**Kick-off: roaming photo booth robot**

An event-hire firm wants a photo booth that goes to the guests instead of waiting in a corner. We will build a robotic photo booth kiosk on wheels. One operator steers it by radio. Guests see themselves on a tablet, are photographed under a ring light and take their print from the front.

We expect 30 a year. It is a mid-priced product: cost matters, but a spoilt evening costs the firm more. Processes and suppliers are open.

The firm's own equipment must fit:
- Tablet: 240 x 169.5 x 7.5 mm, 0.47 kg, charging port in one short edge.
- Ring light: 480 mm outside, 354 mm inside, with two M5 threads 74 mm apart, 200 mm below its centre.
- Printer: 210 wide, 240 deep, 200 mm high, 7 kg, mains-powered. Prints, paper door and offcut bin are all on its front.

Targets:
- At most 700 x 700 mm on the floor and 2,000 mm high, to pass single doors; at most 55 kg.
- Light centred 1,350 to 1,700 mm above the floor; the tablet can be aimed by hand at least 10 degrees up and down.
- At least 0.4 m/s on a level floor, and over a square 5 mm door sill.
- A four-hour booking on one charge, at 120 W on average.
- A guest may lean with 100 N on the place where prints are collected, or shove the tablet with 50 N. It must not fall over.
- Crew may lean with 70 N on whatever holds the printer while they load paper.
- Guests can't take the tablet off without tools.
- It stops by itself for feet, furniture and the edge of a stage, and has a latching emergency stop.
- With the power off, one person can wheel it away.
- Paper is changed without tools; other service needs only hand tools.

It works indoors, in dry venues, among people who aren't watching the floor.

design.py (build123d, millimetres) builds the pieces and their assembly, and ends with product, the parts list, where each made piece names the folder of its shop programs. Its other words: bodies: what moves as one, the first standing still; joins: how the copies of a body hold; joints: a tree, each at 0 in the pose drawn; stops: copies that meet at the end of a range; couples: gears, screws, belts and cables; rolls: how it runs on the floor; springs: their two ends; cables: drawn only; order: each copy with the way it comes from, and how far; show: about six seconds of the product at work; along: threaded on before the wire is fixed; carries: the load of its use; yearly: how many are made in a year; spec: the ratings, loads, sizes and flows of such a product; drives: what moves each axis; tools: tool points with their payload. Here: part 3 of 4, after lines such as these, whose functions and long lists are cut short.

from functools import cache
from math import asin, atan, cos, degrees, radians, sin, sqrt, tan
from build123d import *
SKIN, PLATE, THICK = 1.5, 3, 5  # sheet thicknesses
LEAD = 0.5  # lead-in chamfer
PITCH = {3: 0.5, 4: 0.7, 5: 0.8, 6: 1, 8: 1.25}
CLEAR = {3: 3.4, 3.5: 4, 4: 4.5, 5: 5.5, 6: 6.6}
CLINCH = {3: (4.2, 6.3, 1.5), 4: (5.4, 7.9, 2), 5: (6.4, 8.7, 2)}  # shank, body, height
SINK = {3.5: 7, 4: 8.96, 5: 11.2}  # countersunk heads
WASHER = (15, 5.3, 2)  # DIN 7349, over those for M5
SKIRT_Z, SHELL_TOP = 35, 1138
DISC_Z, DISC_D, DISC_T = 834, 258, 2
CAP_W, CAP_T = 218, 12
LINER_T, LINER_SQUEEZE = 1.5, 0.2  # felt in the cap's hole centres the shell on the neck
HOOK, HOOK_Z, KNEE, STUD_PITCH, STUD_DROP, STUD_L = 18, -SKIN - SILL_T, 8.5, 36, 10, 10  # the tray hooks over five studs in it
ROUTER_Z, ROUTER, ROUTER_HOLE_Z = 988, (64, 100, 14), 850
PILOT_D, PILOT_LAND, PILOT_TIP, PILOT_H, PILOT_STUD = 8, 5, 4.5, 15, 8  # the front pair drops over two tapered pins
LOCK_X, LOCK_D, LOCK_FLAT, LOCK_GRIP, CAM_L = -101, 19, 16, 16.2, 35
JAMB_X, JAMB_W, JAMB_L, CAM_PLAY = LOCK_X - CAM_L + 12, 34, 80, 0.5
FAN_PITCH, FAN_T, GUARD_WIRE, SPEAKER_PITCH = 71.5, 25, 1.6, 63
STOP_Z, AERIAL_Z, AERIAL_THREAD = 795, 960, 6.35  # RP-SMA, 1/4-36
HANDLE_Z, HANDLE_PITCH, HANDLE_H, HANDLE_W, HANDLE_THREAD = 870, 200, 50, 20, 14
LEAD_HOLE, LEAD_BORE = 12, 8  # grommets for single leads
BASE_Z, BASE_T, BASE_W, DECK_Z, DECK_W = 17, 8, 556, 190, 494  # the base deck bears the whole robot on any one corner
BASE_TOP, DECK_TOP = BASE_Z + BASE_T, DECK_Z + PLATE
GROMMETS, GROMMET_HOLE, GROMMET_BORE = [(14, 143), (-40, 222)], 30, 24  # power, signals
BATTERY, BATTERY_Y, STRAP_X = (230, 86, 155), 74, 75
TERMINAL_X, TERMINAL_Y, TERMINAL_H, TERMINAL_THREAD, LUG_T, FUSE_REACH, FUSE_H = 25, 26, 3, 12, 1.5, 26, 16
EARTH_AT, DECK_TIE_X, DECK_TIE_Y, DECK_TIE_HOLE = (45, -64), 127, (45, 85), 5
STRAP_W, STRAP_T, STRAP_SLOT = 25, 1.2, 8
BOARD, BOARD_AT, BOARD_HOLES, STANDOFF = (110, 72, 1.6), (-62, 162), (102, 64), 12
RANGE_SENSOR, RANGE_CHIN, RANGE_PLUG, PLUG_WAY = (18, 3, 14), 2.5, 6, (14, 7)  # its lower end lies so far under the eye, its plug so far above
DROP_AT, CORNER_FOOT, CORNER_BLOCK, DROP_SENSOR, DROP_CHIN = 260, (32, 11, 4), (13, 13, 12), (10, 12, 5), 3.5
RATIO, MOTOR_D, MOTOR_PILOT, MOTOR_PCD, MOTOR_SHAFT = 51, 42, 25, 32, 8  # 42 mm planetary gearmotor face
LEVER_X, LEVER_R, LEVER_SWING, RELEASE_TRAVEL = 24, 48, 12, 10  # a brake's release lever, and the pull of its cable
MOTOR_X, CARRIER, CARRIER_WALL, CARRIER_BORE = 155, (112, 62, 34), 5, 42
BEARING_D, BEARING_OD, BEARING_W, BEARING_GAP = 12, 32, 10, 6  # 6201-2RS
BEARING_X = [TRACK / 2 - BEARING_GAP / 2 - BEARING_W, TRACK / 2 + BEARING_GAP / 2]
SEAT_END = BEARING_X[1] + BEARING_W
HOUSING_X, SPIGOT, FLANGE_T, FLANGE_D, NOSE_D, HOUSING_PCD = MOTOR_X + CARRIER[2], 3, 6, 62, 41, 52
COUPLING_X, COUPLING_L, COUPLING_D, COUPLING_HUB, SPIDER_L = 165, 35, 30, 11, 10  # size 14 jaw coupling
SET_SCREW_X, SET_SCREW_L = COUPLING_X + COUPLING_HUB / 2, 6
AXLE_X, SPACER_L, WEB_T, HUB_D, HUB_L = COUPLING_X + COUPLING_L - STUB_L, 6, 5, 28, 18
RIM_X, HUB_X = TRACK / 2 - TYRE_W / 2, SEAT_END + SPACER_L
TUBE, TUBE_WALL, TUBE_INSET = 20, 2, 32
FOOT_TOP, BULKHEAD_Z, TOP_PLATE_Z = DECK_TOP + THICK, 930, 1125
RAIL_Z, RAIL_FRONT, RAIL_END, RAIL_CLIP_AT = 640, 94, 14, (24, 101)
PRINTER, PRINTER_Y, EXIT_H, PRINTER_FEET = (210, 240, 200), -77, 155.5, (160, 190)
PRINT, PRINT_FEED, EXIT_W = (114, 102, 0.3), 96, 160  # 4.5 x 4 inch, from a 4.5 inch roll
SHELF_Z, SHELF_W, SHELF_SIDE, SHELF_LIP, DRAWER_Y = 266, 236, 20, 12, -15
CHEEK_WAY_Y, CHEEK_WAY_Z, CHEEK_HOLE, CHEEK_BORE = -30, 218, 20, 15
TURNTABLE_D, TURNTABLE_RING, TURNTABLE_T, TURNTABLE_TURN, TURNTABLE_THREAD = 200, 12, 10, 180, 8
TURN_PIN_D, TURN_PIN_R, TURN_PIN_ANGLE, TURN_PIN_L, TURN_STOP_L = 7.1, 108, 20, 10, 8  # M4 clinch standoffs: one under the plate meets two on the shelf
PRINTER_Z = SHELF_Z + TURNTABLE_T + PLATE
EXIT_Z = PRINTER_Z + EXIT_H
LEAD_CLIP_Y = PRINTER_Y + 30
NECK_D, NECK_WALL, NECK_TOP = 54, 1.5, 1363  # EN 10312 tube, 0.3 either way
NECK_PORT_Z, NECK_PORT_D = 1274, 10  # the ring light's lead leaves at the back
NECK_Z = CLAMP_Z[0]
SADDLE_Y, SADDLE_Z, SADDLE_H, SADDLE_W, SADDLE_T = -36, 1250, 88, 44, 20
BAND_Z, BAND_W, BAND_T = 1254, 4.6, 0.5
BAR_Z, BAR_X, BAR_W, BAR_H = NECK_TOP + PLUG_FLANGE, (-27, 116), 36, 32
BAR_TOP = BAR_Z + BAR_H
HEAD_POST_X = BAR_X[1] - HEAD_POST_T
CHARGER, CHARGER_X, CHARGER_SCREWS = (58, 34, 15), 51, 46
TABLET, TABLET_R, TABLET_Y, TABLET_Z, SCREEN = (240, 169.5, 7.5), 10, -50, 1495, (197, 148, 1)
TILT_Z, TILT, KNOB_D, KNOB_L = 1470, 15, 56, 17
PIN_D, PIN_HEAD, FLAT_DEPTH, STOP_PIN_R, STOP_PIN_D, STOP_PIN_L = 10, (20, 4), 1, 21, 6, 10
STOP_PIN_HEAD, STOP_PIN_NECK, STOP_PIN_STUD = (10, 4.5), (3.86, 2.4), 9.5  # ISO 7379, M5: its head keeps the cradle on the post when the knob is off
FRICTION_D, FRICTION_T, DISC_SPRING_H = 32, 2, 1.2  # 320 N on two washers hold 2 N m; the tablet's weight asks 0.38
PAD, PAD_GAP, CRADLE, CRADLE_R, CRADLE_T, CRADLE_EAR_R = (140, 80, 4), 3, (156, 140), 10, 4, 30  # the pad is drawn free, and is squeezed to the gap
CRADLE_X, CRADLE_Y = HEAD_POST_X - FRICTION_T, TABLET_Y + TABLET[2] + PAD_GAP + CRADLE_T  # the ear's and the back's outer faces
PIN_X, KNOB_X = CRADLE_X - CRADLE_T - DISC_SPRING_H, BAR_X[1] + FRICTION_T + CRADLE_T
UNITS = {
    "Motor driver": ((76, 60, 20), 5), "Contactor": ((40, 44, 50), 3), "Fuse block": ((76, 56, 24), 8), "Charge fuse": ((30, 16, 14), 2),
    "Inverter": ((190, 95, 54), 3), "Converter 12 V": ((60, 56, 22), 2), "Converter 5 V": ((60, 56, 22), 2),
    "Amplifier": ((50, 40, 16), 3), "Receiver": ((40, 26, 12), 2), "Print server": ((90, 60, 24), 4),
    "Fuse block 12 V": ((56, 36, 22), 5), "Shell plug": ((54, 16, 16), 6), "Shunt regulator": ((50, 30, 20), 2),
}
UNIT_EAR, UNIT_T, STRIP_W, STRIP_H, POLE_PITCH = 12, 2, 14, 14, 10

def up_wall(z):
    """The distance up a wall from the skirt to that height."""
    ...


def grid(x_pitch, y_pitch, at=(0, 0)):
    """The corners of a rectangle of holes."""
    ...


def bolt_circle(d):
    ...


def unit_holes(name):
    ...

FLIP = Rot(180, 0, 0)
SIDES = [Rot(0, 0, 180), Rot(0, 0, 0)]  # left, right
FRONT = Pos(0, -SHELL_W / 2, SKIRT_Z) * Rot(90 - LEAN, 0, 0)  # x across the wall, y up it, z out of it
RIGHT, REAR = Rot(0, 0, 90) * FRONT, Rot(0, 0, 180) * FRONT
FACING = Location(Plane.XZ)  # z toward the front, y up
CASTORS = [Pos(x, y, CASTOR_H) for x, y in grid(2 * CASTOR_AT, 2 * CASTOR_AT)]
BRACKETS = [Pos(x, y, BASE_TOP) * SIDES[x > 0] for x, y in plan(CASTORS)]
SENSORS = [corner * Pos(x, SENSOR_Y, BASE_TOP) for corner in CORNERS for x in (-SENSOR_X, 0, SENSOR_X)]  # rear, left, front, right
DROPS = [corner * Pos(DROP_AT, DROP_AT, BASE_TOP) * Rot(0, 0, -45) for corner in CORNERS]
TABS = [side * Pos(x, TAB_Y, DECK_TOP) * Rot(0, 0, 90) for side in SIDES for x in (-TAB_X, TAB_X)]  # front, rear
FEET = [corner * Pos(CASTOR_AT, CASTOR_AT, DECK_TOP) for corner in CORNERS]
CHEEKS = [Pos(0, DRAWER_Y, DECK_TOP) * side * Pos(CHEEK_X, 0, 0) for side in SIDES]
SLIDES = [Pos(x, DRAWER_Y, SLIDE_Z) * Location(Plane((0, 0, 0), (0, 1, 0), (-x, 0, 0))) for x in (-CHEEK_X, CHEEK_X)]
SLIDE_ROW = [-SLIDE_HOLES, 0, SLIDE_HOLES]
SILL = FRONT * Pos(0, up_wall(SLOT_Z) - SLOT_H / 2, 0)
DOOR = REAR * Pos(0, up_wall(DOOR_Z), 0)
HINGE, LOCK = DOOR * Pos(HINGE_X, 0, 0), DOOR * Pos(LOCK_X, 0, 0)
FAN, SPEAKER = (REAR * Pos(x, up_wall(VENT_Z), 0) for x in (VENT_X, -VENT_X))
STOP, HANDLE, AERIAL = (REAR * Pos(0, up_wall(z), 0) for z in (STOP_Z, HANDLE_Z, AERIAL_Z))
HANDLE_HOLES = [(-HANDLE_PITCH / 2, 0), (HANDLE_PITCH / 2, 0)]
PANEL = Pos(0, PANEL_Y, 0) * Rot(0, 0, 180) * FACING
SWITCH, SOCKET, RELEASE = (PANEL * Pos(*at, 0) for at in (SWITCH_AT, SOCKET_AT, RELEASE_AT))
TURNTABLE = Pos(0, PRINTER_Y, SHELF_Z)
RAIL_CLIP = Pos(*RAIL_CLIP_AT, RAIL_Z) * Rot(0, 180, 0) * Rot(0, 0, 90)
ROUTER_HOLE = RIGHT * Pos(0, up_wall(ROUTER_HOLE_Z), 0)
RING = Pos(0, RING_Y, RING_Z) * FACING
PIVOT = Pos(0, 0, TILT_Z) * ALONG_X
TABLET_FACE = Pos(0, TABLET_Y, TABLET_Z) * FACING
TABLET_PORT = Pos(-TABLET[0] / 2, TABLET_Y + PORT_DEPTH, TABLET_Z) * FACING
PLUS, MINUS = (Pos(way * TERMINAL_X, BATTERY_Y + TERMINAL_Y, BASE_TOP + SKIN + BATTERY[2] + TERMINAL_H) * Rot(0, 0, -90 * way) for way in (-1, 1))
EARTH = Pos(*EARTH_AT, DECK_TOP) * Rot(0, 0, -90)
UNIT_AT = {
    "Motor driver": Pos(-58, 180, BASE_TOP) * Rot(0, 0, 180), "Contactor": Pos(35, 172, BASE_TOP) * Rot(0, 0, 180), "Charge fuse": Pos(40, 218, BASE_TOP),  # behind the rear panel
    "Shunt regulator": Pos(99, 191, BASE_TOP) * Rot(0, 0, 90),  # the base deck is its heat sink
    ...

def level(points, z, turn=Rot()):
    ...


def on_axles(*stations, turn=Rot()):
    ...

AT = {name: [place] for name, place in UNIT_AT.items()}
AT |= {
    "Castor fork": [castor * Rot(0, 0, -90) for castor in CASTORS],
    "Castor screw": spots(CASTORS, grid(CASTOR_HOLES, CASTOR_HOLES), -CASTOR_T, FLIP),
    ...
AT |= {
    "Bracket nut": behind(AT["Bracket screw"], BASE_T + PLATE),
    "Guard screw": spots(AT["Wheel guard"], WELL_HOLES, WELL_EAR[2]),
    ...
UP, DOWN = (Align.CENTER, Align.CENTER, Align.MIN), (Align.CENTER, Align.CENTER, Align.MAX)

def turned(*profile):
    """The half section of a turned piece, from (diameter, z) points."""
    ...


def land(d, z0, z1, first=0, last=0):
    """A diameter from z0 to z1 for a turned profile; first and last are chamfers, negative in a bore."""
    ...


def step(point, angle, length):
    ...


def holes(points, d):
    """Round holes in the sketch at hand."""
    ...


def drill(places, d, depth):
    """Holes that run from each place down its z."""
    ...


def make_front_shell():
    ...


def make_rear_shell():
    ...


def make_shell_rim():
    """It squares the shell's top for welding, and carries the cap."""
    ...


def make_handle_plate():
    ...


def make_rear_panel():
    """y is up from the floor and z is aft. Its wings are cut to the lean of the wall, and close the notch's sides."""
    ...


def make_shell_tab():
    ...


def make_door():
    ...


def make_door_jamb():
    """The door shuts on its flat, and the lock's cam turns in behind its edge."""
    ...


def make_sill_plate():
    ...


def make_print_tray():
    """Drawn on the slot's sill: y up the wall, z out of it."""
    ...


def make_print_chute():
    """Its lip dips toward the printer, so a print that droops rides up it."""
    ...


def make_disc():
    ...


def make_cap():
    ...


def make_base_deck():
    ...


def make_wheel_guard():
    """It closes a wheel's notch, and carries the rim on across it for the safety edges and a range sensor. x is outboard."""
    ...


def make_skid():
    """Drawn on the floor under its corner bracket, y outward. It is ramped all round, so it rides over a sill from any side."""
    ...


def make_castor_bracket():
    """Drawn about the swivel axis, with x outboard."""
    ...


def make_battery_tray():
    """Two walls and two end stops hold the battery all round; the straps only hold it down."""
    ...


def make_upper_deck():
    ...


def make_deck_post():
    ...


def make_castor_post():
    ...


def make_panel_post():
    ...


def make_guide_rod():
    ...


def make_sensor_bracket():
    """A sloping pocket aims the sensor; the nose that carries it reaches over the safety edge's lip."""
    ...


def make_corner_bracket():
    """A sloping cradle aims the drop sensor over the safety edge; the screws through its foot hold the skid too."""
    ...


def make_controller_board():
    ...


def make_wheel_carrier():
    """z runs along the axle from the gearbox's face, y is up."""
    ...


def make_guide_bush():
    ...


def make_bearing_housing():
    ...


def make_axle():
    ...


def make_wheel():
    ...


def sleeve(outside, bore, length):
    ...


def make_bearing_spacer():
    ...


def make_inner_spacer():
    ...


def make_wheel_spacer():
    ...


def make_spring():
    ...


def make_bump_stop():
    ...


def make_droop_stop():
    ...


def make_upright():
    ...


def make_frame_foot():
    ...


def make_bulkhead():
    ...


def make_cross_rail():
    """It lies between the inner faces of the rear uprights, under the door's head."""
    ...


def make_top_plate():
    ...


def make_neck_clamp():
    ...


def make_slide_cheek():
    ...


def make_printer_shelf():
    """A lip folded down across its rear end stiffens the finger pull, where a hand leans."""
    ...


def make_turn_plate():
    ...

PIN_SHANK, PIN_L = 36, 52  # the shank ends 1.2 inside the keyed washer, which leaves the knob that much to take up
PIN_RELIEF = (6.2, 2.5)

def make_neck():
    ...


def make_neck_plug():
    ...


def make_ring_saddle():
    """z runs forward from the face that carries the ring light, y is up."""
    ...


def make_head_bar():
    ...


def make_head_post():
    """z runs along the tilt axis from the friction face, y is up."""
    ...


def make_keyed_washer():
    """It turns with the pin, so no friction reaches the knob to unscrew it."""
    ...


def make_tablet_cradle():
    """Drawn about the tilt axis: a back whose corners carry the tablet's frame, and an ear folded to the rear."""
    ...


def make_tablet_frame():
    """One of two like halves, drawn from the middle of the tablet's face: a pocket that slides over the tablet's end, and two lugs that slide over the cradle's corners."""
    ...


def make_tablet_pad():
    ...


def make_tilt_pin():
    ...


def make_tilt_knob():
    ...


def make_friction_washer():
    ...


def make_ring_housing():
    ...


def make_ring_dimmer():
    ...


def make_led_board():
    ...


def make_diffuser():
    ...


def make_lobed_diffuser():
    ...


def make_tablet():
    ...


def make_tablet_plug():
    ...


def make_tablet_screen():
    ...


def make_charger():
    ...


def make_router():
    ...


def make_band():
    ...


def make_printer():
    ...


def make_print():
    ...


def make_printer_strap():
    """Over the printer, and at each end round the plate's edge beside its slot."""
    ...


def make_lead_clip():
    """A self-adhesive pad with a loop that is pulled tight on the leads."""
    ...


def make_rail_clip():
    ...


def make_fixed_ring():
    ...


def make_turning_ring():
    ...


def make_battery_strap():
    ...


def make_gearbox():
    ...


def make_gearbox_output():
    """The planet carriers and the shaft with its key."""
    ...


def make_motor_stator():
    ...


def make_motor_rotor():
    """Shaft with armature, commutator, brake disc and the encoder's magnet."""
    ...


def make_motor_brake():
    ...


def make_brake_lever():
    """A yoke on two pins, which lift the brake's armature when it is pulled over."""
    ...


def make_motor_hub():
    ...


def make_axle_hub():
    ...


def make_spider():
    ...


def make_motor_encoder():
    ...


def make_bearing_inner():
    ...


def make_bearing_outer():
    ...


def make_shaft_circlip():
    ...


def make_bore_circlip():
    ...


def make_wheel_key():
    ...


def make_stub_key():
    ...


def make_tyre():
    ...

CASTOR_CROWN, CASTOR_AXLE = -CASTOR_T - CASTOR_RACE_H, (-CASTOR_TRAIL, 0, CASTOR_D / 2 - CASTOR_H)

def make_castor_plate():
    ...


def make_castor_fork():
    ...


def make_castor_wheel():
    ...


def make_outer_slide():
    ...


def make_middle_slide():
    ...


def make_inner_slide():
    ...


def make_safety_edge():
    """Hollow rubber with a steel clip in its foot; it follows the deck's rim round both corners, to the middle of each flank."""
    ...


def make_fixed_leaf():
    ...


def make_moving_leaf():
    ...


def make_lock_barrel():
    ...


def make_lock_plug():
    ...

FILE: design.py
def make_lock_cam():
    with BuildPart() as cam:
        with BuildSketch(Plane.XY.offset(-LOCK_GRIP)):
            with Locations((4.5 - CAM_L / 2, 0)):
                RectangleRounded(CAM_L + 9, 16, 5)
            Rectangle(7, 7, mode=Mode.SUBTRACT)
        extrude(amount=-2)
    return cam.part


def make_lock_nut():
    return make_nut(LOCK_D, 22, 3)


PANEL_THREAD, BARREL_L, CONTACT_DEPTH, STOP_TRAVEL = 22, 12, 47, 5


def make_stop_collar():
    with BuildPart() as collar:
        revolve(turned((0, -BARREL_L), *land(PANEL_THREAD, -BARREL_L, 0), *land(52, 0, 1), *land(29.5, 1, 11, 0, 1), *land(14.2, 11, 8), *land(18.2, 8, 6 - STOP_TRAVEL), (0, 6 - STOP_TRAVEL)))
    return collar.part


def make_stop_button():
    with BuildPart() as button:
        revolve(turned((0, 6), *land(18, 6, 8), *land(14, 8, 20), *land(40, 20, 34, 2), (0, 34)))
        fillet(button.edges().group_by(Axis.Z)[-1], 7)
    return button.part


def make_stop_contacts():
    with BuildPart() as contacts:
        with Locations((0, 0, -SKIN)):
            Cylinder(14.5, BARREL_L + 2, align=DOWN)
        with Locations((0, 0, -BARREL_L - 2)), GridLocations(10, 0, 2, 1):
            Box(9.6, 38, CONTACT_DEPTH - BARREL_L - 2, align=DOWN)
        drill([Pos()], PANEL_THREAD, BARREL_L + 1)
    return contacts.part


def make_main_switch_knob():
    with BuildPart() as knob:
        revolve(turned((0, -BARREL_L), *land(PANEL_THREAD, -BARREL_L, 0), *land(46, 0, 7, 0, 2), (0, 7)))
        with BuildSketch(Plane.XY.offset(7)):
            SlotOverall(42, 11, rotation=90)
        extrude(amount=14)
    return knob.part


def make_main_switch_body():
    with BuildPart() as body:
        with BuildSketch(Plane.XY.offset(-SKIN)):
            RectangleRounded(48, 48, 6)
        extrude(amount=SKIN + 12 - CONTACT_DEPTH)
        with Locations((0, 0, 12 - CONTACT_DEPTH)), GridLocations(24, 0, 2, 1):  # terminal studs
            Cylinder(4, 8, align=DOWN)
        drill([Pos()], PANEL_THREAD, BARREL_L + 1)
    return body.part


SOCKET_L, SOCKET_PCD, SOCKET_PIN, LINK_RING = 10, 7.6, 1.5, 3.5  # GX16-4


def make_charge_socket():
    with BuildPart() as socket:
        revolve(turned((0, -12), *land(16, -12, -SKIN - 2.5), *land(19, -SKIN - 2.5, -SKIN), *land(16, -SKIN, SOCKET_L), *land(13.2, SOCKET_L, 0), (0, 0)))
        with PolarLocations(SOCKET_PCD / 2, 4, 45):
            Cylinder(SOCKET_PIN / 2, 7, align=UP)
    return socket.part


def make_link_plug():
    """It bridges two pins of the socket, and has to come out before the charger can go in."""
    with BuildPart() as plug:
        revolve(turned((0, 0.5), *land(12.9, 0.5, SOCKET_L, LEAD), *land(16, SOCKET_L, LINK_RING), *land(19, LINK_RING, 14), *land(17, 14, 26, 0, 2), (0, 26)))
        drill(level(bolt_circle(SOCKET_PCD), 0, FLIP), SOCKET_PIN + 0.1, 8)
    return plug.part


def make_socket_nut():
    return make_nut(16, 18, 2)


RELEASE_THREAD, RELEASE_L, RELEASE_STEM, RELEASE_COLLAR = 16, 36, 6, (-24, -21)


def make_release_barrel():
    low, high = RELEASE_COLLAR[0], RELEASE_COLLAR[1] + RELEASE_TRAVEL
    with BuildPart() as barrel:
        revolve(turned(*land(RELEASE_THREAD, -RELEASE_L, 0), *land(23, 0, 3, 0, 1), *land(RELEASE_STEM + 0.1, 3, high), *land(10.2, high, low), *land(RELEASE_STEM + 0.1, low, -RELEASE_L)))
    return barrel.part


def make_release_handle():
    with BuildPart() as handle:
        revolve(turned((0, -RELEASE_L), *land(RELEASE_STEM, -RELEASE_L, RELEASE_COLLAR[0]), *land(10, *RELEASE_COLLAR), *land(RELEASE_STEM, RELEASE_COLLAR[1], 18), (0, 18)))
        with BuildSketch(Plane.XY.offset(16)):
            SlotOverall(44, 12)
        extrude(amount=10)
        fillet(handle.edges().group_by(Axis.Z)[-1], 3)
    return handle.part


def make_release_nut():
    return make_nut(RELEASE_THREAD, 21, 3)


def make_push_handle():
    with BuildPart() as handle:
        with BuildSketch(Plane.XZ):
            RectangleRounded(HANDLE_PITCH + HANDLE_W, 2 * HANDLE_H, HANDLE_W + 4)
            RectangleRounded(HANDLE_PITCH - HANDLE_W, 2 * (HANDLE_H - 15), 10, mode=Mode.SUBTRACT)
        extrude(amount=HANDLE_W / 2, both=True)
        fillet(handle.edges().filter_by(Plane.XZ), 5)
        split(bisect_by=Plane.XY, keep=Keep.TOP)
        drill(level(HANDLE_HOLES, 0, FLIP), 6, HANDLE_THREAD)
    return handle.part


def make_aerial_socket():
    with BuildPart() as socket:
        with BuildSketch(Plane.XY.offset(-SKIN)):
            RegularPolygon(5.5, 6, major_radius=False)
        extrude(amount=-2)
        revolve(turned((0, -12), *land(4, -12, -SKIN), *land(AERIAL_THREAD, -SKIN, 8), (0, 8)))
    return socket.part


def make_aerial():
    with BuildPart() as aerial:
        Cylinder(5, 24, align=UP)
        with Locations((0, 0, 19)):
            Cone(4.5, 3, 80, rotation=(-90, 0, 0), align=UP)
        drill([FLIP], AERIAL_THREAD, 9)
    return aerial.part


def make_fan():
    with BuildPart() as fan:
        with BuildSketch():
            RectangleRounded(80, 80, 4)
            holes(grid(FAN_PITCH, FAN_PITCH), 4.3)
            Circle(38.2, mode=Mode.SUBTRACT)
        extrude(amount=FAN_T)
        Cylinder(17.5, FAN_T - 1, align=UP)
        with PolarLocations(28, 4):  # struts
            Box(22, 4, 3, align=UP)
        with Locations((0, 0, 14)), PolarLocations(26.5, 7):  # blades
            Box(20, 20, 1.2, rotation=(45, 0, 0))
    return fan.part


def make_fan_guard():
    with BuildPart() as guard:
        with BuildSketch():
            for r in range(8, 40, 6):
                Circle(46 - r + GUARD_WIRE / 2)
                Circle(46 - r - GUARD_WIRE / 2, mode=Mode.SUBTRACT)
            for angle in (45, -45):
                Rectangle(FAN_PITCH * sqrt(2), GUARD_WIRE, rotation=angle)
            with Locations(*grid(FAN_PITCH, FAN_PITCH)):
                Circle(CLEAR[4] / 2 + GUARD_WIRE)
            holes(grid(FAN_PITCH, FAN_PITCH), CLEAR[4])
        extrude(amount=GUARD_WIRE)
    return guard.part


def make_speaker():
    with BuildPart() as speaker:
        with BuildSketch():
            RectangleRounded(78, 78, 8)
            holes(grid(SPEAKER_PITCH, SPEAKER_PITCH), CLEAR[4])
        extrude(amount=3)
        revolve(turned((0, 3), (72, 3), (44, 23), *land(50, 23, 37), (0, 37)))
        revolve(turned((0, 0), (70, 0), (22, 17), (0, 13)), mode=Mode.SUBTRACT)
    return speaker.part


def grommet_section(hole, bore, panel, barb):
    return turned(*land(hole + 2 * barb, -panel - 2, -panel, 0.8), *land(hole, -panel, 0), *land(hole + 4, 0, 2, 0, 0.8), *land(bore, 2, -panel - 2))


def make_deck_grommet():
    with BuildPart() as grommet:
        revolve(grommet_section(GROMMET_HOLE, GROMMET_BORE, PLATE, 2))
    return grommet.part


def make_cheek_grommet():
    with BuildPart() as grommet:
        revolve(grommet_section(CHEEK_HOLE, CHEEK_BORE, PLATE, 1.5))
    return grommet.part


def make_cap_liner():
    return make_sleeve(NECK_D + 2 * (LINER_T - LINER_SQUEEZE), NECK_D - 2 * LINER_SQUEEZE, CAP_T)


def make_neck_grommet():
    """As it lies on the tube: flange, waist and barb follow its wall."""
    inside = NECK_D - 2 * NECK_WALL
    with BuildPart() as grommet:
        for d, tube in ((NECK_PORT_D + 4, (NECK_D + 3, NECK_D)), (NECK_PORT_D, (NECK_D, inside)), (NECK_PORT_D + 1.6, (inside, inside - 3))):
            with BuildPart():
                revolve(Pos(0, 0, -d) * sleeve(*tube, 2 * d))
                Cylinder(d / 2, NECK_D, rotation=(-90, 0, 0), align=UP, mode=Mode.INTERSECT)
        Cylinder(NECK_PORT_D / 2 - 1.5, NECK_D, rotation=(-90, 0, 0), align=UP, mode=Mode.SUBTRACT)
    return grommet.part


def make_wall_grommet():
    with BuildPart() as grommet:
        revolve(grommet_section(LEAD_HOLE, LEAD_BORE, SKIN, 0.8))
    return grommet.part


# ---------------------------------------------------------------- bought: electrics
def pole_at(name, k):
    (_, width, _), poles = UNITS[name]
    return (k - (poles + 1) / 2) * POLE_PITCH, (width + STRIP_W) / 2, STRIP_H


def make_unit(name, fins=0):
    """A cased module on a flanged plate, with a strip of plug-in terminals along one side."""
    (length, width, height), poles = UNITS[name]
    with BuildPart() as unit:
        with BuildSketch():
            RectangleRounded(length + 2 * UNIT_EAR, width, 3)
            holes(unit_holes(name), CLEAR[4])
        extrude(amount=UNIT_T)
        Box(length, width, height, align=UP)
        chamfer(unit.edges().group_by(Axis.Z)[-1], 1.5)
        if fins:
            with Locations((0, 0, height)), GridLocations(0, (width - 8) / fins, 1, fins):
                Box(length, (width - 8) / fins - 2, 6, align=DOWN, mode=Mode.SUBTRACT)
        with Locations((0, (width + STRIP_W) / 2)):
            Box(poles * POLE_PITCH + 2, STRIP_W, STRIP_H, align=UP)
        with Locations(*[pole_at(name, k + 1) for k in range(poles)]):
            Box(7, 8, 1.5, align=DOWN, mode=Mode.SUBTRACT)
    return unit.part


TERMINALS = [(-TERMINAL_X, TERMINAL_Y), (TERMINAL_X, TERMINAL_Y)]


def make_battery():
    with BuildPart() as battery:
        Box(*BATTERY, align=UP)
        fillet(battery.edges().filter_by(Axis.Y), 5)
        with BuildSketch(Plane.XZ.offset(STRAP_W / 2)):  # its webbing handle, lying flat
            with Locations((0, BATTERY[2])):
                RectangleRounded(2 * STRAP_X - STRAP_W - 6, 16, 7)
                RectangleRounded(2 * STRAP_X - STRAP_W - 10, 12, 5, mode=Mode.SUBTRACT)
        extrude(amount=STRAP_W / 2, both=True)
        terminals = level(TERMINALS, BATTERY[2] + TERMINAL_H)
        with Locations(*terminals):
            Cylinder(7, TERMINAL_H, align=DOWN)
        drill(terminals, 6, TERMINAL_THREAD)
    return battery.part


def make_main_fuse():
    """A strap for the battery's terminal, with the fuse and its outlet under one cover."""
    with BuildPart() as fuse:
        with BuildSketch():
            SlotCenterPoint((0, FUSE_REACH / 2), (0, 0), 16)
            holes([(0, 0)], CLEAR[6])
        extrude(amount=LUG_T)
        with Locations((0, FUSE_REACH)):
            Box(21, 22, FUSE_H, align=UP)
    return fuse.part


def make_lug(d):
    """A crimped ring lug for that screw; its barrel lies along y."""
    with BuildPart() as lug:
        with BuildSketch():
            SlotCenterPoint((0, d), (0, 0), 2 * d)
            holes([(0, 0)], CLEAR[d])
        extrude(amount=LUG_T)
        with Locations((0, 3 * d, 0.6 * d)):
            Cylinder(0.6 * d, 2 * d, rotation=(90, 0, 0))
    return lug.part


def make_terminal_boot():
    """It is pushed over the screw's head, and covers the strap or lug under it."""
    head, high = BUTTON_HEAD[6]
    with BuildPart() as boot:
        revolve(turned(*land(20, -TERMINAL_H, 7, 0, 2), (0, 7), (0, LUG_T + high), *land(head - 0.3, LUG_T + high, LUG_T), *land(16.4, LUG_T, -TERMINAL_H)))
        with Locations((0, 0, LUG_T)):
            Box(16.4, 20, LUG_T + TERMINAL_H, align=(Align.CENTER, Align.MIN, Align.MAX), mode=Mode.SUBTRACT)
    return boot.part


def tie_band(inside):
    with BuildSketch() as band:
        add(offset(inside, 1, mode=Mode.PRIVATE))
        add(inside, mode=Mode.SUBTRACT)
    return band.sketch


def make_deck_tie():
    """Round the leads and the strip of deck between its hole and the battery's well."""
    strip, bundle = DECK_TIE_X - BATTERY[0] / 2 - 3, 21
    with BuildSketch(Plane.XZ) as inside:
        with Locations((-strip, 0)):
            Rectangle(strip, PLATE + bundle, align=Align.MIN)
    with BuildPart() as tie:
        extrude(Plane.XZ * tie_band(inside.sketch_local), amount=1.8, both=True)
    return tie.part


def make_tie(reach):
    """Round an upright and the leads that lie beside its corner."""
    with BuildPart() as tie:
        with BuildSketch() as inside:
            Rectangle(TUBE, TUBE)
            with Locations(step((0, 0), 135, reach)):
                Circle(3)
            make_hull()
        extrude(tie_band(inside.sketch), amount=3.6)
    return tie.part


def optical_sensor(case, chin):
    """Drawn between its emitter and its receiver, looking along y."""
    with BuildPart() as sensor:
        with Locations((0, 0, -chin)):
            Box(*case, align=(Align.CENTER, Align.MAX, Align.MIN))
        drill([Pos(x, 0) * Rot(-90, 0, 0) for x in (-2, 2)], 1.5, 0.2)
    return sensor.part


def make_range_sensor():
    return optical_sensor(RANGE_SENSOR, RANGE_CHIN)


def make_drop_sensor():
    return optical_sensor(DROP_SENSOR, DROP_CHIN)


# ---------------------------------------------------------------- bought: fasteners
BUTTON_HEAD = {3: (5.7, 1.65), 4: (7.6, 2.2), 5: (9.5, 2.75), 6: (10.5, 3.3)}
CAP_HEAD = {3: 5.5, 4: 7, 5: 8.5, 6: 10}
PAN_HEAD, TAB_SCREW_L = {2.9: (5.5, 2.4), 3.5: (6.6, 2.9)}, 12
SECURITY_SCREW_L, SECURITY_PIN_D = 8, 0.8
BUTTON_KEY, CAP_KEY = {3: 2, 4: 2.5, 5: 3, 6: 4}, {3: 2.5, 4: 3, 5: 4, 6: 5}


def screw(d, length, head, key):
    """A shank down from z = 0 under a head given by its profile, with a hexagon socket."""
    top = head[-1][1]
    with BuildPart() as part:
        revolve(turned((0, -length), *land(d, -length, head[0][1], 0.12 * d), *head, (0, top)))
        with BuildSketch(Plane.XY.offset(top)):
            RegularPolygon(key / 2, 6, major_radius=False)
        extrude(amount=-0.35 * d, mode=Mode.SUBTRACT)
    return part.part


@cache
def make_button_screw(d, length):
    across, high = BUTTON_HEAD[d]
    return screw(d, length, [(across, 0), (across, 0.15 * high), (0.85 * across, 0.55 * high), (0.5 * across, high)], BUTTON_KEY[d])


@cache
def make_cap_screw(d, length):
    return screw(d, length, land(CAP_HEAD[d], 0, d, 0, 0.1 * d), CAP_KEY[d])


@cache
def make_sunk_screw(d, length):
    return screw(d, length, [(d + 0.02, (d - SINK[d]) / 2 + 0.01), (SINK[d], 0)], 0.6 * d)


@cache
def make_tapping_screw(d, length):
    across, high = PAN_HEAD[d]
    return screw(d, length, land(across, 0, high, 0, 0.8), 2)


def make_tab_screw():
    (across, high), (washer, _, t) = BUTTON_HEAD[5], WASHER
    return screw(5, TAB_SCREW_L - t, [*land(washer, 0, t), (across, t), (0.85 * across, t + 0.55 * high), (0.5 * across, t + high)], BUTTON_KEY[5])


def make_pilot_pin():
    return screw(5, PILOT_STUD, [*land(PILOT_D, 0, PILOT_LAND), (PILOT_TIP, PILOT_H)], 2.5)


@cache
def make_set_screw():
    return screw(4, SET_SCREW_L, [(3.4, 0)], 2)


@cache
def make_nut(d, across, height):
    with BuildPart() as nut:
        with BuildSketch():
            RegularPolygon(across / 2, 6, major_radius=False)
            Circle(d / 2, mode=Mode.SUBTRACT)
        extrude(amount=height)
    return nut.part


@cache
def make_clinch_nut(d):
    shank, body, height = CLINCH[d]
    with BuildPart() as nut:
        revolve(turned(*land(shank, -0.9, 0), *land(body, 0, height), *land(d, height, -0.9)))
    return nut.part


def make_sleeve(outside, bore, length):
    with BuildPart() as part:
        revolve(sleeve(outside, bore, length))
    return part.part


def make_nylon_nut(d):
    across, steel, collar, height = {4: (7, 3.2, 6.6, 5), 6: (10, 5.2, 9.4, 7)}[d]
    with BuildPart() as nut:
        add(make_nut(d, across, steel))
        revolve(turned(*land(collar, steel, height, 0, 0.5), *land(d, height, steel)))
    return nut.part


def make_clinch_stud(length):
    with BuildPart() as stud:
        revolve(turned((0, 0), *land(4, 0, length, 0, 0.4), (0, length)))
    return stud.part


def make_stop_pin():
    """A shoulder screw; its shoulder seats on z = 0."""
    (neck, neck_l), (across, high) = STOP_PIN_NECK, STOP_PIN_HEAD
    return screw(5, STOP_PIN_STUD, [*land(neck, -neck_l, 0), *land(STOP_PIN_D, 0, STOP_PIN_L), *land(across, STOP_PIN_L, STOP_PIN_L + high, 0, 0.4)], 3)


def make_security_screw():
    """A pin in the socket keeps a plain key out."""
    with BuildPart() as part:
        add(make_button_screw(3, SECURITY_SCREW_L))
        Cylinder(SECURITY_PIN_D / 2, BUTTON_HEAD[3][1], align=UP)
    return part.part


def make_disc_spring():
    with BuildPart() as spring:
        revolve(turned((10.2, 0), (10.2, 0.8), (20, DISC_SPRING_H), (20, DISC_SPRING_H - 0.8)))
    return spring.part


def each(name, piece):
    """A copy of the piece at each of the places of that name, or at each of the places given."""
    return [place * piece for place in (AT[name] if isinstance(name, str) else name)]


SCREWS = {  # standard, thread, length; all that go into metal, but for the terminals', the guards' and the panel's, have medium threadlocker, as do the set screws, security screws, stop pin, pilot pins and tray nuts
    "Castor screw": ("ISO7380", 6, 16), "Bracket screw": ("ISO7380", 5, 16), "Post screw": ("ISO7380", 6, 16), "Rod screw": ("ISO7380", 5, 12),
    "Motor screw": ("ISO4762", 4, 12), "Housing screw": ("ISO4762", 5, 16), "Battery tray screw": ("ISO7380", 4, 8), "Base unit screw": ("ISO7380", 4, 8),
    "Deck unit screw": ("ISO7380", 4, 8), "Bulkhead unit screw": ("ISO7380", 4, 8), "Server screw": ("ISO7380", 4, 8), "Board screw": ("ISO7380", 3, 8),
    "Cheek screw": ("ISO7380", 5, 10), "Slide screw": ("ISO7380", 4, 8), "Shelf screw": ("ISO7380", 4, 6), "Foot screw": ("ISO7380", 6, 20),
    "Lower clamp screw": ("ISO7380", 5, 16), "Upper clamp screw": ("ISO10642", 5, 16), "Pinch screw": ("ISO4762", 6, 25), "Neck pin screw": ("ISO4762", 5, 16),
    "Guard screw": ("ISO7380", 4, 12), "Wall hinge screw": ("ISO7380", 3, 6), "Door hinge screw": ("ISO7380", 3, 6), "Fan screw": ("ISO7380", 4, 35),
    "Speaker screw": ("ISO7380", 4, 12), "Saddle screw": ("ISO10642", 5, 20), "Ring screw": ("ISO4762", 5, 20), "Bar screw": ("ISO4762", 5, 40),
    "Head post screw": ("ISO4762", 5, 40), "Charger screw": ("ISO4762", 3, 16), "Terminal screw": ("ISO7380", 6, 12), "Panel screw": ("ISO7380", 4, 12),
    "Rail screw": ("ISO7380", 4, 8), "Turntable screw": ("ISO7380", 4, 8), "Turn plate screw": ("ISO10642", 4, 10), "Handle screw": ("ISO7380", 6, 16),
    "Lower post screw": ("ISO7380", 6, 20), "Lower rod screw": ("ISO7380", 5, 16), "Sensor screw": ("TAPPING", 2.9, 16), "Skid screw": ("TAPPING", 3.5, 19),
}
CLINCH_NUTS = {
    "Rail nut": 4, "Bracket nut": 5, "Deck unit nut": 4, "Bulkhead nut": 4, "Server nut": 4, "Cheek nut": 5, "Tab nut": 5,
    "Wall hinge nut": 3, "Door hinge nut": 3, "Cradle nut": 3,
}


def screws(name):
    standard, d, length = SCREWS[name]
    return each(name, {"ISO7380": make_button_screw, "ISO4762": make_cap_screw, "ISO10642": make_sunk_screw, "TAPPING": make_tapping_screw}[standard](d, length))


def clinch_nuts(name):
    return each(name, make_clinch_nut(CLINCH_NUTS[name]))


if __name__ == "__main__":
    assembly = Compound(children=[
        Pos(0, 0, BASE_Z) * make_base_deck(),  # Base deck-1
        *each(BRACKETS, make_castor_bracket()),  # Castor bracket
        *each(CASTORS, make_castor_plate()),  # Castor plate
        *each("Castor fork", make_castor_fork()),  # Castor fork
        *each([fork * Pos(CASTOR_AXLE) * Rot(90, 0, 0) for fork in AT["Castor fork"]], make_castor_wheel()),  # Castor wheel
        *each("Deck post", make_deck_post()),  # Deck post
        *each("Castor post", make_castor_post()),  # Castor post
        *each("Panel post", make_panel_post()),  # Panel post
        *each(SIDES, make_safety_edge()),  # Safety edge
        *each("Guide rod", make_guide_rod()),  # Guide rod
        *each("Guide bush", make_guide_bush()),  # Guide bush
        *each("Spring", make_spring()),  # Spring
        *each("Bump stop", make_bump_stop()),  # Bump stop
        *each("Droop stop", make_droop_stop()),  # Droop stop
        *each(on_axles(MOTOR_X), make_wheel_carrier()),  # Wheel carrier
        *each(on_axles(MOTOR_X), make_gearbox()),  # Gearbox
        *each(on_axles(MOTOR_X), make_gearbox_output()),  # Gearbox output
        *each(on_axles(MOTOR_X), make_motor_stator()),  # Motor stator
        *each(on_axles(MOTOR_X), make_motor_rotor()),  # Motor rotor
        *each(on_axles(MOTOR_X), make_motor_brake()),  # Motor brake
        *each(on_axles(MOTOR_X), make_motor_encoder()),  # Motor encoder
        *each(on_axles(LEVER_X), make_brake_lever()),  # Brake lever
        *each(on_axles(COUPLING_X), make_motor_hub()),  # Motor hub
        *each(on_axles(COUPLING_X + COUPLING_L / 2), make_spider()),  # Spider
        *each(on_axles(COUPLING_X + COUPLING_L, turn=Rot(0, 180, 0)), make_axle_hub()),  # Axle hub
        *each("Stub key", make_stub_key()),  # Stub key
        *each(on_axles(AXLE_X), make_axle()),  # Axle
        *each(on_axles(HOUSING_X), make_bearing_housing()),  # Bearing housing
        *each(on_axles(*BEARING_X), make_bearing_inner()),  # Bearing inner ring
        *each(on_axles(*BEARING_X), make_bearing_outer()),  # Bearing outer ring
        *each(on_axles(BEARING_X[0] + BEARING_W), make_bearing_spacer()),  # Bearing spacer
        *each(on_axles(BEARING_X[0] + BEARING_W), make_inner_spacer()),  # Inner spacer
        *each(on_axles(SEAT_END), make_bore_circlip()),  # Bore circlip
        *each(on_axles(SEAT_END), make_wheel_spacer()),  # Wheel spacer

        *each("Wheel key", make_wheel_key()),  # Wheel key
        *each(on_axles(RIM_X, turn=Rot(0, 0, 90)), make_wheel()),  # Wheel
        *each(on_axles(RIM_X), make_tyre()),  # Tyre
        *each(on_axles(HUB_X + HUB_L + 0.05), make_shaft_circlip()),  # Shaft circlip
        *each("Wheel guard", make_wheel_guard()),  # Wheel guard
        *each("Skid", make_skid()),  # Skid
        *each(SENSORS, make_sensor_bracket()),  # Sensor bracket
        *each("Range sensor", make_range_sensor()),  # Range sensor
        *each(DROPS, make_corner_bracket()),  # Corner bracket
        *each("Drop sensor", make_drop_sensor()),  # Drop sensor
        Pos(0, BATTERY_Y, BASE_TOP) * make_battery_tray(),  # Battery tray-1
        Pos(0, BATTERY_Y, BASE_TOP + SKIN) * make_battery(),  # Battery-1
        *each("Battery strap", make_battery_strap()),  # Battery strap
        UNIT_AT["Motor driver"] * make_unit("Motor driver", fins=8),  # Motor driver-1
        UNIT_AT["Contactor"] * make_unit("Contactor"),  # Contactor-1
        UNIT_AT["Shunt regulator"] * make_unit("Shunt regulator", fins=4),  # Shunt regulator-1
        PLUS * make_main_fuse(),  # Main fuse-1
        MINUS * make_lug(6),  # Battery lug-1
        *each([PLUS, MINUS], make_terminal_boot()),  # Terminal boot
        Pos(0, 0, DECK_Z) * make_upper_deck(),  # Upper deck-1
        *each("Deck grommet", make_deck_grommet()),  # Deck grommet
        *each("Deck tie", make_deck_tie()),  # Deck tie
        UNIT_AT["Fuse block"] * make_unit("Fuse block"),  # Fuse block-1
        UNIT_AT["Charge fuse"] * make_unit("Charge fuse"),  # Charge fuse-1
        EARTH * Pos(0, 0, -PLATE) * make_clinch_stud(12),  # Earth stud-1
        EARTH * make_lug(4),  # Earth lug-1
        EARTH * Pos(0, 0, LUG_T) * make_nylon_nut(4),  # Earth nut-1
        UNIT_AT["Inverter"] * make_unit("Inverter", fins=12),  # Inverter-1
        UNIT_AT["Converter 12 V"] * make_unit("Converter 12 V", fins=8),  # Converter 12 V-1
        UNIT_AT["Converter 5 V"] * make_unit("Converter 5 V", fins=8),  # Converter 5 V-1
        Pos(*BOARD_AT, DECK_Z + STANDOFF) * make_controller_board(),  # Controller board-1
        *each(CHEEKS, make_slide_cheek()),  # Slide cheek
        *each("Cheek grommet", make_cheek_grommet()),  # Cheek grommet
        *each(SLIDES, make_outer_slide()),  # Outer slide
        *each(SLIDES, make_middle_slide()),  # Middle slide
        *each(SLIDES, make_inner_slide()),  # Inner slide
        Pos(0, DRAWER_Y, SHELF_Z) * make_printer_shelf(),  # Printer shelf-1
        TURNTABLE * make_fixed_ring(),  # Fixed ring-1
        TURNTABLE * make_turning_ring(),  # Turning ring-1
        TURNTABLE * Pos(0, 0, TURNTABLE_T) * make_turn_plate(),  # Turn plate-1
        Pos(0, PRINTER_Y, PRINTER_Z) * make_printer(),  # Printer-1
        Pos(0, LEAD_CLIP_Y, PRINTER_Z + PRINTER[2]) * make_lead_clip(),  # Lead clip-1
        Pos(0, PRINTER_Y - PRINTER[1] / 2 + 10 + PRINT[1] / 2, EXIT_Z) * make_print(),  # Print-1
        Pos(0, PRINTER_Y, PRINTER_Z - PLATE) * make_printer_strap(),  # Printer strap-1
        UNIT_AT["Print server"] * make_unit("Print server"),  # Print server-1
        *each("Upright", make_upright()),  # Upright
        *each("Loom tie", make_tie(40)),  # Loom tie
        *each("Lead tie", make_tie(30)),  # Lead tie
        *each(FEET, make_frame_foot()),  # Frame foot
        Pos(0, 0, BULKHEAD_Z) * make_bulkhead(),  # Bulkhead-1
        Pos(0, 0, RAIL_Z) * make_cross_rail(),  # Cross rail-1
        UNIT_AT["Fuse block 12 V"] * make_unit("Fuse block 12 V"),  # Fuse block 12 V-1
        UNIT_AT["Shell plug"] * make_unit("Shell plug"),  # Shell plug-1
        RAIL_CLIP * make_rail_clip(),  # Rail clip-1
        Pos(0, 0, TOP_PLATE_Z) * make_top_plate(),  # Top plate-1
        UNIT_AT["Amplifier"] * make_unit("Amplifier"),  # Amplifier-1
        UNIT_AT["Receiver"] * make_unit("Receiver"),  # Receiver-1
        *each("Neck clamp", make_neck_clamp()),  # Neck clamp
        Pos(0, 0, NECK_Z) * make_neck(),  # Neck-1
        Pos(0, 0, NECK_PORT_Z) * make_neck_grommet(),  # Neck grommet-1
        Pos() * make_front_shell(),  # Front shell-1
        Pos() * make_rear_shell(),  # Rear shell-1
        Pos(0, 0, SHELL_TOP - PLATE) * make_shell_rim(),  # Shell rim-1
        *each(TABS, make_shell_tab()),  # Shell tab
        HANDLE * make_push_handle(),  # Push handle-1
        HANDLE * Pos(0, 0, -SKIN - PLATE) * make_handle_plate(),  # Handle plate-1
        AERIAL * make_aerial_socket(),  # Aerial socket-1
        AERIAL * make_aerial(),  # Aerial-1
        DOOR * Pos(JAMB_X, 0, -SKIN) * make_door_jamb(),  # Door jamb-1
        SILL * Pos(0, 0, HOOK_Z) * make_sill_plate(),  # Sill plate-1
        SILL * make_print_tray(),  # Print tray-1
        SILL * make_print_chute(),  # Print chute-1
        FRONT * Pos(0, up_wall(DISC_Z), 0) * make_disc(),  # Disc-1
        RIGHT * Pos(0, up_wall(ROUTER_Z), 0) * make_router(),  # Router-1
        ROUTER_HOLE * make_wall_grommet(),  # Wall grommet-1
        FAN * Pos(0, 0, -SKIN) * FLIP * make_fan(),  # Fan-1
        FAN * Pos(0, 0, -SKIN - FAN_T) * FLIP * make_fan_guard(),  # Fan guard-1
        SPEAKER * Pos(0, 0, -SKIN) * FLIP * make_speaker(),  # Speaker-1
        STOP * make_stop_collar(),  # Stop collar-1
        STOP * make_stop_button(),  # Stop button-1
        STOP * make_stop_contacts(),  # Stop contacts-1
        PANEL * make_rear_panel(),  # Rear panel-1
        RELEASE * make_release_barrel(),  # Release barrel-1
        RELEASE * make_release_handle(),  # Release handle-1
        RELEASE * Pos(0, 0, -SKIN) * FLIP * make_release_nut(),  # Release nut-1
        SWITCH * make_main_switch_knob(),  # Main switch knob-1
        SWITCH * make_main_switch_body(),  # Main switch body-1
        SOCKET * make_charge_socket(),  # Charge socket-1
        SOCKET * make_socket_nut(),  # Socket nut-1
        SOCKET * make_link_plug(),  # Link plug-1
        DOOR * make_door(),  # Door-1
        HINGE * make_fixed_leaf(),  # Fixed leaf-1
        HINGE * make_moving_leaf(),  # Moving leaf-1
        LOCK * make_lock_barrel(),  # Lock barrel-1
        LOCK * make_lock_plug(),  # Lock plug-1
        LOCK * make_lock_cam(),  # Lock cam-1
        LOCK * Pos(0, 0, -SKIN) * FLIP * make_lock_nut(),  # Lock nut-1
        Pos(0, 0, SHELL_TOP) * make_cap(),  # Cap-1
        Pos(0, 0, SHELL_TOP) * make_cap_liner(),  # Cap liner-1
        Pos(0, 0, NECK_TOP) * make_neck_plug(),  # Neck plug-1
        Pos(0, SADDLE_Y, SADDLE_Z) * FACING * make_ring_saddle(),  # Ring saddle-1
        Pos(0, 0, BAND_Z) * make_band(),  # Neck band-1
        RING * make_ring_housing(),  # Ring housing-1
        RING * make_ring_dimmer(),  # Ring dimmer-1
        *each("LED board", make_led_board()),  # LED board
        *each("Diffuser", make_diffuser()),  # Diffuser
        RING * make_lobed_diffuser(),  # Lobed diffuser-1
        Pos(0, 0, BAR_Z) * make_head_bar(),  # Head bar-1
        Pos(CHARGER_X, 0, BAR_TOP) * make_charger(),  # Tablet charger-1
        PIVOT * Pos(0, 0, HEAD_POST_X) * make_head_post(),  # Head post-1
        PIVOT * Pos(0, -STOP_PIN_R, HEAD_POST_X) * FLIP * make_stop_pin(),  # Stop pin-1
        *each([PIVOT * Pos(0, 0, x) for x in (CRADLE_X, BAR_X[1])], make_friction_washer()),  # Friction washer
        PIVOT * Pos(0, 0, PIN_X) * make_tilt_pin(),  # Tilt pin-1
        PIVOT * Pos(0, 0, PIN_X) * make_disc_spring(),  # Disc spring-1
        PIVOT * Pos(0, 0, KNOB_X - CRADLE_T) * make_keyed_washer(),  # Keyed washer-1
        PIVOT * Pos(0, 0, KNOB_X) * make_tilt_knob(),  # Tilt knob-1
        Pos(0, 0, TILT_Z) * make_tablet_cradle(),  # Tablet cradle-1
        Pos(0, CRADLE_Y - CRADLE_T, TABLET_Z) * FACING * make_tablet_pad(),  # Tablet pad-1
        *each("Tablet frame", make_tablet_frame()),  # Tablet frame
        TABLET_FACE * make_tablet(),  # Tablet-1
        TABLET_FACE * make_tablet_screen(),  # Tablet screen-1
        TABLET_PORT * make_tablet_plug(),  # Tablet plug-1
        *each("Tray stud", make_clinch_stud(STUD_L)),  # Tray stud
        *each("Board standoff", make_sleeve(CLINCH[3][0], 3, STANDOFF)),  # Board standoff
        *each("Turn pin", make_sleeve(TURN_PIN_D, 4, TURN_PIN_L)),  # Turn pin
        *each("Turn stop", make_sleeve(TURN_PIN_D, 4, TURN_STOP_L)),  # Turn stop
        *screws("Castor screw"),  # Castor screw
        *screws("Bracket screw"),  # Bracket screw
        *screws("Lower post screw"),  # Lower post screw
        *screws("Post screw"),  # Post screw
        *screws("Lower rod screw"),  # Lower rod screw
        *screws("Rod screw"),  # Rod screw
        *screws("Guard screw"),  # Guard screw
        *screws("Sensor screw"),  # Sensor screw
        *screws("Skid screw"),  # Skid screw
        *screws("Motor screw"),  # Motor screw
        *screws("Housing screw"),  # Housing screw
        *screws("Battery tray screw"),  # Battery tray screw
        *screws("Base unit screw"),  # Base unit screw
        *screws("Deck unit screw"),  # Deck unit screw
        *screws("Bulkhead unit screw"),  # Bulkhead unit screw
        *screws("Server screw"),  # Server screw
        *screws("Board screw"),  # Board screw
        *screws("Cheek screw"),  # Cheek screw
        *screws("Slide screw"),  # Slide screw
        *screws("Shelf screw"),  # Shelf screw
        *screws("Foot screw"),  # Foot screw
        *screws("Lower clamp screw"),  # Lower clamp screw
        *screws("Upper clamp screw"),  # Upper clamp screw
        *screws("Pinch screw"),  # Pinch screw
        *screws("Neck pin screw"),  # Neck pin screw
        *screws("Wall hinge screw"),  # Wall hinge screw
        *screws("Door hinge screw"),  # Door hinge screw
        *screws("Fan screw"),  # Fan screw
        *screws("Speaker screw"),  # Speaker screw
        *screws("Saddle screw"),  # Saddle screw
        *screws("Ring screw"),  # Ring screw
        *screws("Bar screw"),  # Bar screw
        *screws("Head post screw"),  # Head post screw
        *screws("Charger screw"),  # Charger screw
        *screws("Terminal screw"),  # Terminal screw
        *screws("Panel screw"),  # Panel screw
        *screws("Rail screw"),  # Rail screw
        *screws("Turntable screw"),  # Turntable screw
        *screws("Turn plate screw"),  # Turn plate screw
        *screws("Handle screw"),  # Handle screw
        *clinch_nuts("Rail nut"),  # Rail nut
        *clinch_nuts("Bracket nut"),  # Bracket nut
        *clinch_nuts("Deck unit nut"),  # Deck unit nut
        *clinch_nuts("Bulkhead nut"),  # Bulkhead nut
        *clinch_nuts("Server nut"),  # Server nut
        *clinch_nuts("Cheek nut"),  # Cheek nut
        *clinch_nuts("Tab nut"),  # Tab nut
        *clinch_nuts("Wall hinge nut"),  # Wall hinge nut
        *clinch_nuts("Door hinge nut"),  # Door hinge nut
        *clinch_nuts("Cradle nut"),  # Cradle nut
        *each("Tray nut", make_nut(4, 7, 3.2)),  # Tray nut
        *each("Castor nut", make_nylon_nut(6)),  # Castor nut
        *each("Fan nut", make_nylon_nut(4)),  # Fan nut
        *each("Speaker nut", make_nylon_nut(4)),  # Speaker nut
        *each("Motor set screw", make_set_screw()),  # Motor set screw
        *each("Pilot pin", make_pilot_pin()),  # Pilot pin
        *each("Tab screw", make_tab_screw()),  # Tab screw
        *each("Security screw", make_security_screw()),  # Security screw
        *each("Clamp washer", make_sleeve(*WASHER)),  # Clamp washer
        *each("Cap screw", make_sunk_screw(3.5, 12)),  # Cap screw
    ])


# ---------------------------------------------------------------- the product
def made(name, material, finish, **more):
    return {name: {"folder": name.lower().replace(" ", "_"), "material": material, "finish": finish, **more}}


def bought(name, sold_as, material, finish, grams, **more):
    return {name: {"bought": sold_as, "material": material, "finish": finish, "grams": grams, **more}}


def thread(male, d, pitch, start, end):
    return {"male": male, "d": d, "pitch": pitch, "from": list(start), "to": list(end)}


def bore_threads(d, points, z0, z1):
    return [thread(False, d, PITCH[d], (x, y, z0), (x, y, z1)) for x, y in points]


def copies(name, *numbers):
    return [f"{name}-{n}" for n in numbers or range(1, len(AT[name]) + 1)]


def share(name, k, of):
    """The k-th of so many equal shares of a piece's copies."""
    names = copies(name)
    return names[k * len(names) // of:(k + 1) * len(names) // of]


def xyz(point):
    return [round(v, 3) for v in Vector(point)]


def spot(place, x=0, y=0, z=0):
    return xyz((place * Pos(x, y, z)).position)


def out_of(place, way=1):
    return xyz(Plane(place).z_dir * way)


def put(names, way, travel):
    return {"put": [names] if isinstance(names, str) else names, "from": list(way), "travel": travel}


def fit(name, travel=45, only=None):
    """Steps that bring fasteners in along their own axes, all of one direction at once."""
    ways = {}
    for copy, place in zip(copies(name), AT[name]):
        if only is None or copy in only:
            ways.setdefault(tuple(v + 0 for v in out_of(place)), []).append(copy)
    return [put(names, way, travel) for way, names in ways.items()]


def group(name, way, travel, *steps):
    """Pieces that are put together aside, and then put in as one."""
    return [{"group": name, "steps": list(steps)}, put("@" + name, way, travel)]


def joined(names, others, how):
    """Each copy with its share of the others."""
    return [[name, others[k * len(others) // len(names)], how] for k, name in enumerate(names)]


AL_SHEET, AL_BAR, TURNING_STEEL = "aluminium 5052-H32", "aluminium 6061-T6", "free-cutting steel 11SMnPb30"
WHITE, BLACK, BARE, ANODISED = "#f4f0e6 paint", "black paint", "aluminium", "black anodised"
GEARMOTOR = "planetary gearbox motor 42 mm, 24 V 50 W, 51:1, 60 rpm, keyed shaft, with spring brake 0.1 N m, hand release and quadrature encoder"
JAW_COUPLING = "jaw coupling size 14, 30 x 35, keyed bores 8 and 10, spider 98 Shore A, 12.5 N m"
RING_LIGHT = "LED ring light 18 inch, 12 V 48 W, with dimmer"
CASTOR = "swivel castor, top plate 60 x 60 for M6, 75 x 25 polyurethane, 60 kg"
SLIDE = "locking three-member ball slide 35 x 400, over-travel, opens 425, 25 kg, locks in and out, lever release"
TURNTABLE_UNIT = "aluminium turntable bearing 200 x 10, 40 kg, with a ball detent at every 90 degrees"
RELEASE_UNIT = "turn-to-lock T-handle pull control with two Bowden cables and a positive-opening NC contact 24 V 2 A, M16 panel mount"
AERIAL_UNIT = "2.4 GHz whip aerial with RP-SMA panel socket and lead"
PIANO_HINGE, CAM_LOCK = "piano hinge 40 x 1.2 x 300, stainless", "cam lock 19 x 16, cam 35"
E_STOP, MAIN_SWITCH = "latching emergency stop 22 mm with yellow plate, 2 NC, 24 V 6 A", "rotary battery switch 48 V 50 A, 22 mm"
CHARGE_SOCKET, TABLET_UNIT, PHOTO_PRINTER = "GX16 panel socket, 4 pins, 5 A", "tablet computer 9.7 inch with camera, 5 V 12 W", "dye-sublimation photo printer for 4.5 inch rolls, 230 V 300 W"
STRAP, LARGE_WASHER = "hook-and-loop cinch strap 25 mm", "thick large washer DIN 7349 M5, 15 x 2, zinc steel"
SLIDE_POINTS = [(x, 0) for x in SLIDE_ROW]

pieces = {
    **made("Front shell", AL_SHEET, WHITE), **made("Rear shell", AL_SHEET, WHITE), **made("Shell tab", AL_SHEET, WHITE),
    **made("Door", AL_SHEET, WHITE), **made("Door jamb", AL_SHEET, WHITE), **made("Sill plate", AL_SHEET, WHITE), **made("Print tray", AL_SHEET, WHITE),
    **made("Shell rim", AL_SHEET, WHITE), **made("Rear panel", AL_SHEET, WHITE), **made("Handle plate", AL_SHEET, BARE),
    **made("Print chute", "stainless steel 304", "stainless steel"), **made("Disc", "acrylic", "black plastic"), **made("Cap", "plywood", "oak"),
    **made("Base deck", AL_BAR, BLACK), **made("Wheel guard", "PA12", "black plastic"), **made("Skid", "PA12", "black plastic"),
    **made("Castor bracket", AL_SHEET, BLACK), **made("Battery tray", AL_SHEET, BARE), **made("Upper deck", AL_SHEET, BARE),
    **made("Deck post", AL_BAR, BARE), **made("Castor post", AL_BAR, BARE), **made("Panel post", AL_BAR, BARE),
    **made("Guide rod", "stainless steel 303", "stainless steel"), **made("Guide bush", "acetal (POM)", "white plastic"),
    **made("Spring", "spring steel", "zinc steel"), **made("Bump stop", "rubber NR", "black rubber"), **made("Droop stop", "rubber NR", "black rubber"),
    **made("Wheel carrier", AL_BAR, BARE), **made("Bearing housing", AL_BAR, BARE), **made("Wheel", AL_BAR, BARE),
    **made("Axle", "steel C45", "blackened steel"), **made("Inner spacer", TURNING_STEEL, "blackened steel"),
    **made("Bearing spacer", AL_BAR, BARE), **made("Wheel spacer", TURNING_STEEL, "blackened steel"),
    **made("Sensor bracket", "PA12", "black plastic"), **made("Corner bracket", "PA12", "black plastic"), **made("Controller board", "FR4", "green"),
    **made("Upright", "aluminium 6063-T6", BARE), **made("Frame foot", AL_SHEET, BARE), **made("Bulkhead", AL_SHEET, BARE), **made("Top plate", AL_SHEET, BARE),
    **made("Cross rail", AL_SHEET, BARE), **made("Slide cheek", AL_SHEET, BARE), **made("Printer shelf", AL_SHEET, BARE), **made("Turn plate", AL_SHEET, BARE),
    **made("Neck", "stainless steel 304", "chrome"),  # mirror-polished and not plated
    **made("Neck clamp", AL_BAR, BARE), **made("Neck plug", AL_BAR, BARE), **made("Ring saddle", AL_BAR, BARE),
    **made("Head bar", AL_BAR, ANODISED), **made("Head post", AL_BAR, ANODISED),
    **made("Tablet cradle", AL_SHEET, ANODISED), **made("Tablet pad", "foam", "black foam"),
    **made("Tilt pin", "stainless steel 303", "stainless steel", threads=[thread(True, 8, PITCH[8], (0, 0, PIN_SHANK + PIN_RELIEF[1]), (0, 0, PIN_L))]),
    **made("Tilt knob", AL_BAR, ANODISED, threads=bore_threads(8, [(0, 0)], 0, KNOB_L)),
    **made("Friction washer", "phenolic laminate", "brown plastic"), **made("Keyed washer", AL_SHEET, ANODISED), **made("Tablet frame", "PA12", "#e4e0d8 plastic"),
    **bought("Gearbox", GEARMOTOR, "steel", "steel", 235, threads=bore_threads(4, bolt_circle(MOTOR_PCD), 0, -8)),
    **bought("Gearbox output", GEARMOTOR, "steel", "steel", 155), **bought("Motor stator", GEARMOTOR, "zinc steel", "zinc steel", 230),
    **bought("Motor rotor", GEARMOTOR, "steel", "copper", 150), **bought("Motor brake", GEARMOTOR, "steel", "blackened steel", 150),
    **bought("Motor encoder", GEARMOTOR, "PA6", "black plastic", 15), **bought("Brake lever", GEARMOTOR, "zinc steel", "zinc steel", 16),
    **bought("Motor hub", JAW_COUPLING, "aluminium", "aluminium", 23, threads=[thread(False, 4, PITCH[4], *[(0, r, SET_SCREW_X - COUPLING_X) for r in (COUPLING_D / 2, MOTOR_SHAFT / 2 + 1.4)])]),
    **bought("Axle hub", JAW_COUPLING, "aluminium", "aluminium", 22), **bought("Spider", JAW_COUPLING, "polyurethane", "red rubber", 4),
    **bought("Stub key", "parallel key DIN 6885 A 3 x 3 x 10", "steel C45", "steel", 0.7),
    "Bearing inner ring": {"bought": "BEARING 6201"}, "Bearing outer ring": {"bought": "BEARING 6201"},
    **bought("Bore circlip", "bore circlip DIN 472 32 x 1.2", "spring steel", "blackened steel", 2.3),
    **bought("Shaft circlip", "shaft circlip DIN 471 12 x 1", "spring steel", "blackened steel", 0.5),
    **bought("Wheel key", "parallel key DIN 6885 A 4 x 4 x 14", "steel C45", "steel", 1.6),
    **bought("Tyre", "press-on soft rubber tyre 150 x 130 x 36, 60 Shore A, non-marking", "rubber", "dark grey rubber", 200),
    **bought("Castor plate", CASTOR, "zinc steel", "zinc steel", 86), **bought("Castor fork", CASTOR, "zinc steel", "zinc steel", 150),
    **bought("Castor wheel", CASTOR, "polyurethane", "dark grey rubber", 87),
    **bought("Range sensor", "time-of-flight range sensor, 8 x 8 zones over 60 degrees, 5 V 40 mA, I2C with address switch", "PC", "black plastic", 1.2),
    **bought("Drop sensor", "narrow-beam time-of-flight drop sensor, class 1, 5 V 20 mA, open collector, low while it sees the floor within 90", "PC", "black plastic", 1),
    **bought("Safety edge", "clip-on safety contact edge 12 x 12, 1080 long, 8k2 end resistor", "rubber", "black rubber", 150),
    **bought("Battery", "LiFePO4 battery 25.6 V 24 Ah with protection board, thermistor and carrying handle", "ABS", "blue plastic", 5000, threads=bore_threads(6, TERMINALS, BATTERY[2] + TERMINAL_H, BATTERY[2] + TERMINAL_H - TERMINAL_THREAD)),
    **bought("Battery strap", STRAP, "webbing", "black fabric", 15, flexible=True), **bought("Printer strap", STRAP, "webbing", "black fabric", 25, flexible=True),
    **bought("Motor driver", "dual brushed motor driver 24 V, 2 x 12 A, serial input", "aluminium", "blue anodised", 110),
    **bought("Contactor", "DC contactor 24 V coil, 40 A", "PA6", "black plastic", 120),
    **bought("Shunt regulator", "shunt regulator for 24 V drives, clamps at 30 V, 5 A peak, with braking resistor 50 W", "aluminium", "aluminium", 70),
    **bought("Fuse block", "blade fuse block 32 V, 5 ways with return bus", "PA6", "black plastic", 120),
    **bought("Fuse block 12 V", "mini blade fuse block 32 V, 4 ways with return bus", "PA6", "black plastic", 50),
    **bought("Shell plug", "plug-in terminal block, 6 poles, 32 V 8 A, keyed, with fixing flange", "PA6", "green plastic", 20),
    **bought("Terminal boot", "rubber terminal boot for M6", "rubber", "black rubber", 1.5),
    **bought("Main fuse", "battery terminal fuse 40 A in its holder", "PA6", "red plastic", 35),
    **bought("Charge fuse", "blade fuse 5 A with blocking diode, in a holder", "PA6", "red plastic", 15),
    **bought("Battery lug", "ring lug M6, 10 mm2", "copper", "zinc steel", 6), **bought("Earth lug", "ring lug M4, 2.5 mm2", "copper", "zinc steel", 2),
    **bought("Loom tie", "cable tie 3.6 x 200, nylon, 180 N", "PA6", "black plastic", 0.7, flexible=True),
    **bought("Lead tie", "cable tie 3.6 x 140, nylon, 180 N", "PA6", "black plastic", 0.5, flexible=True),
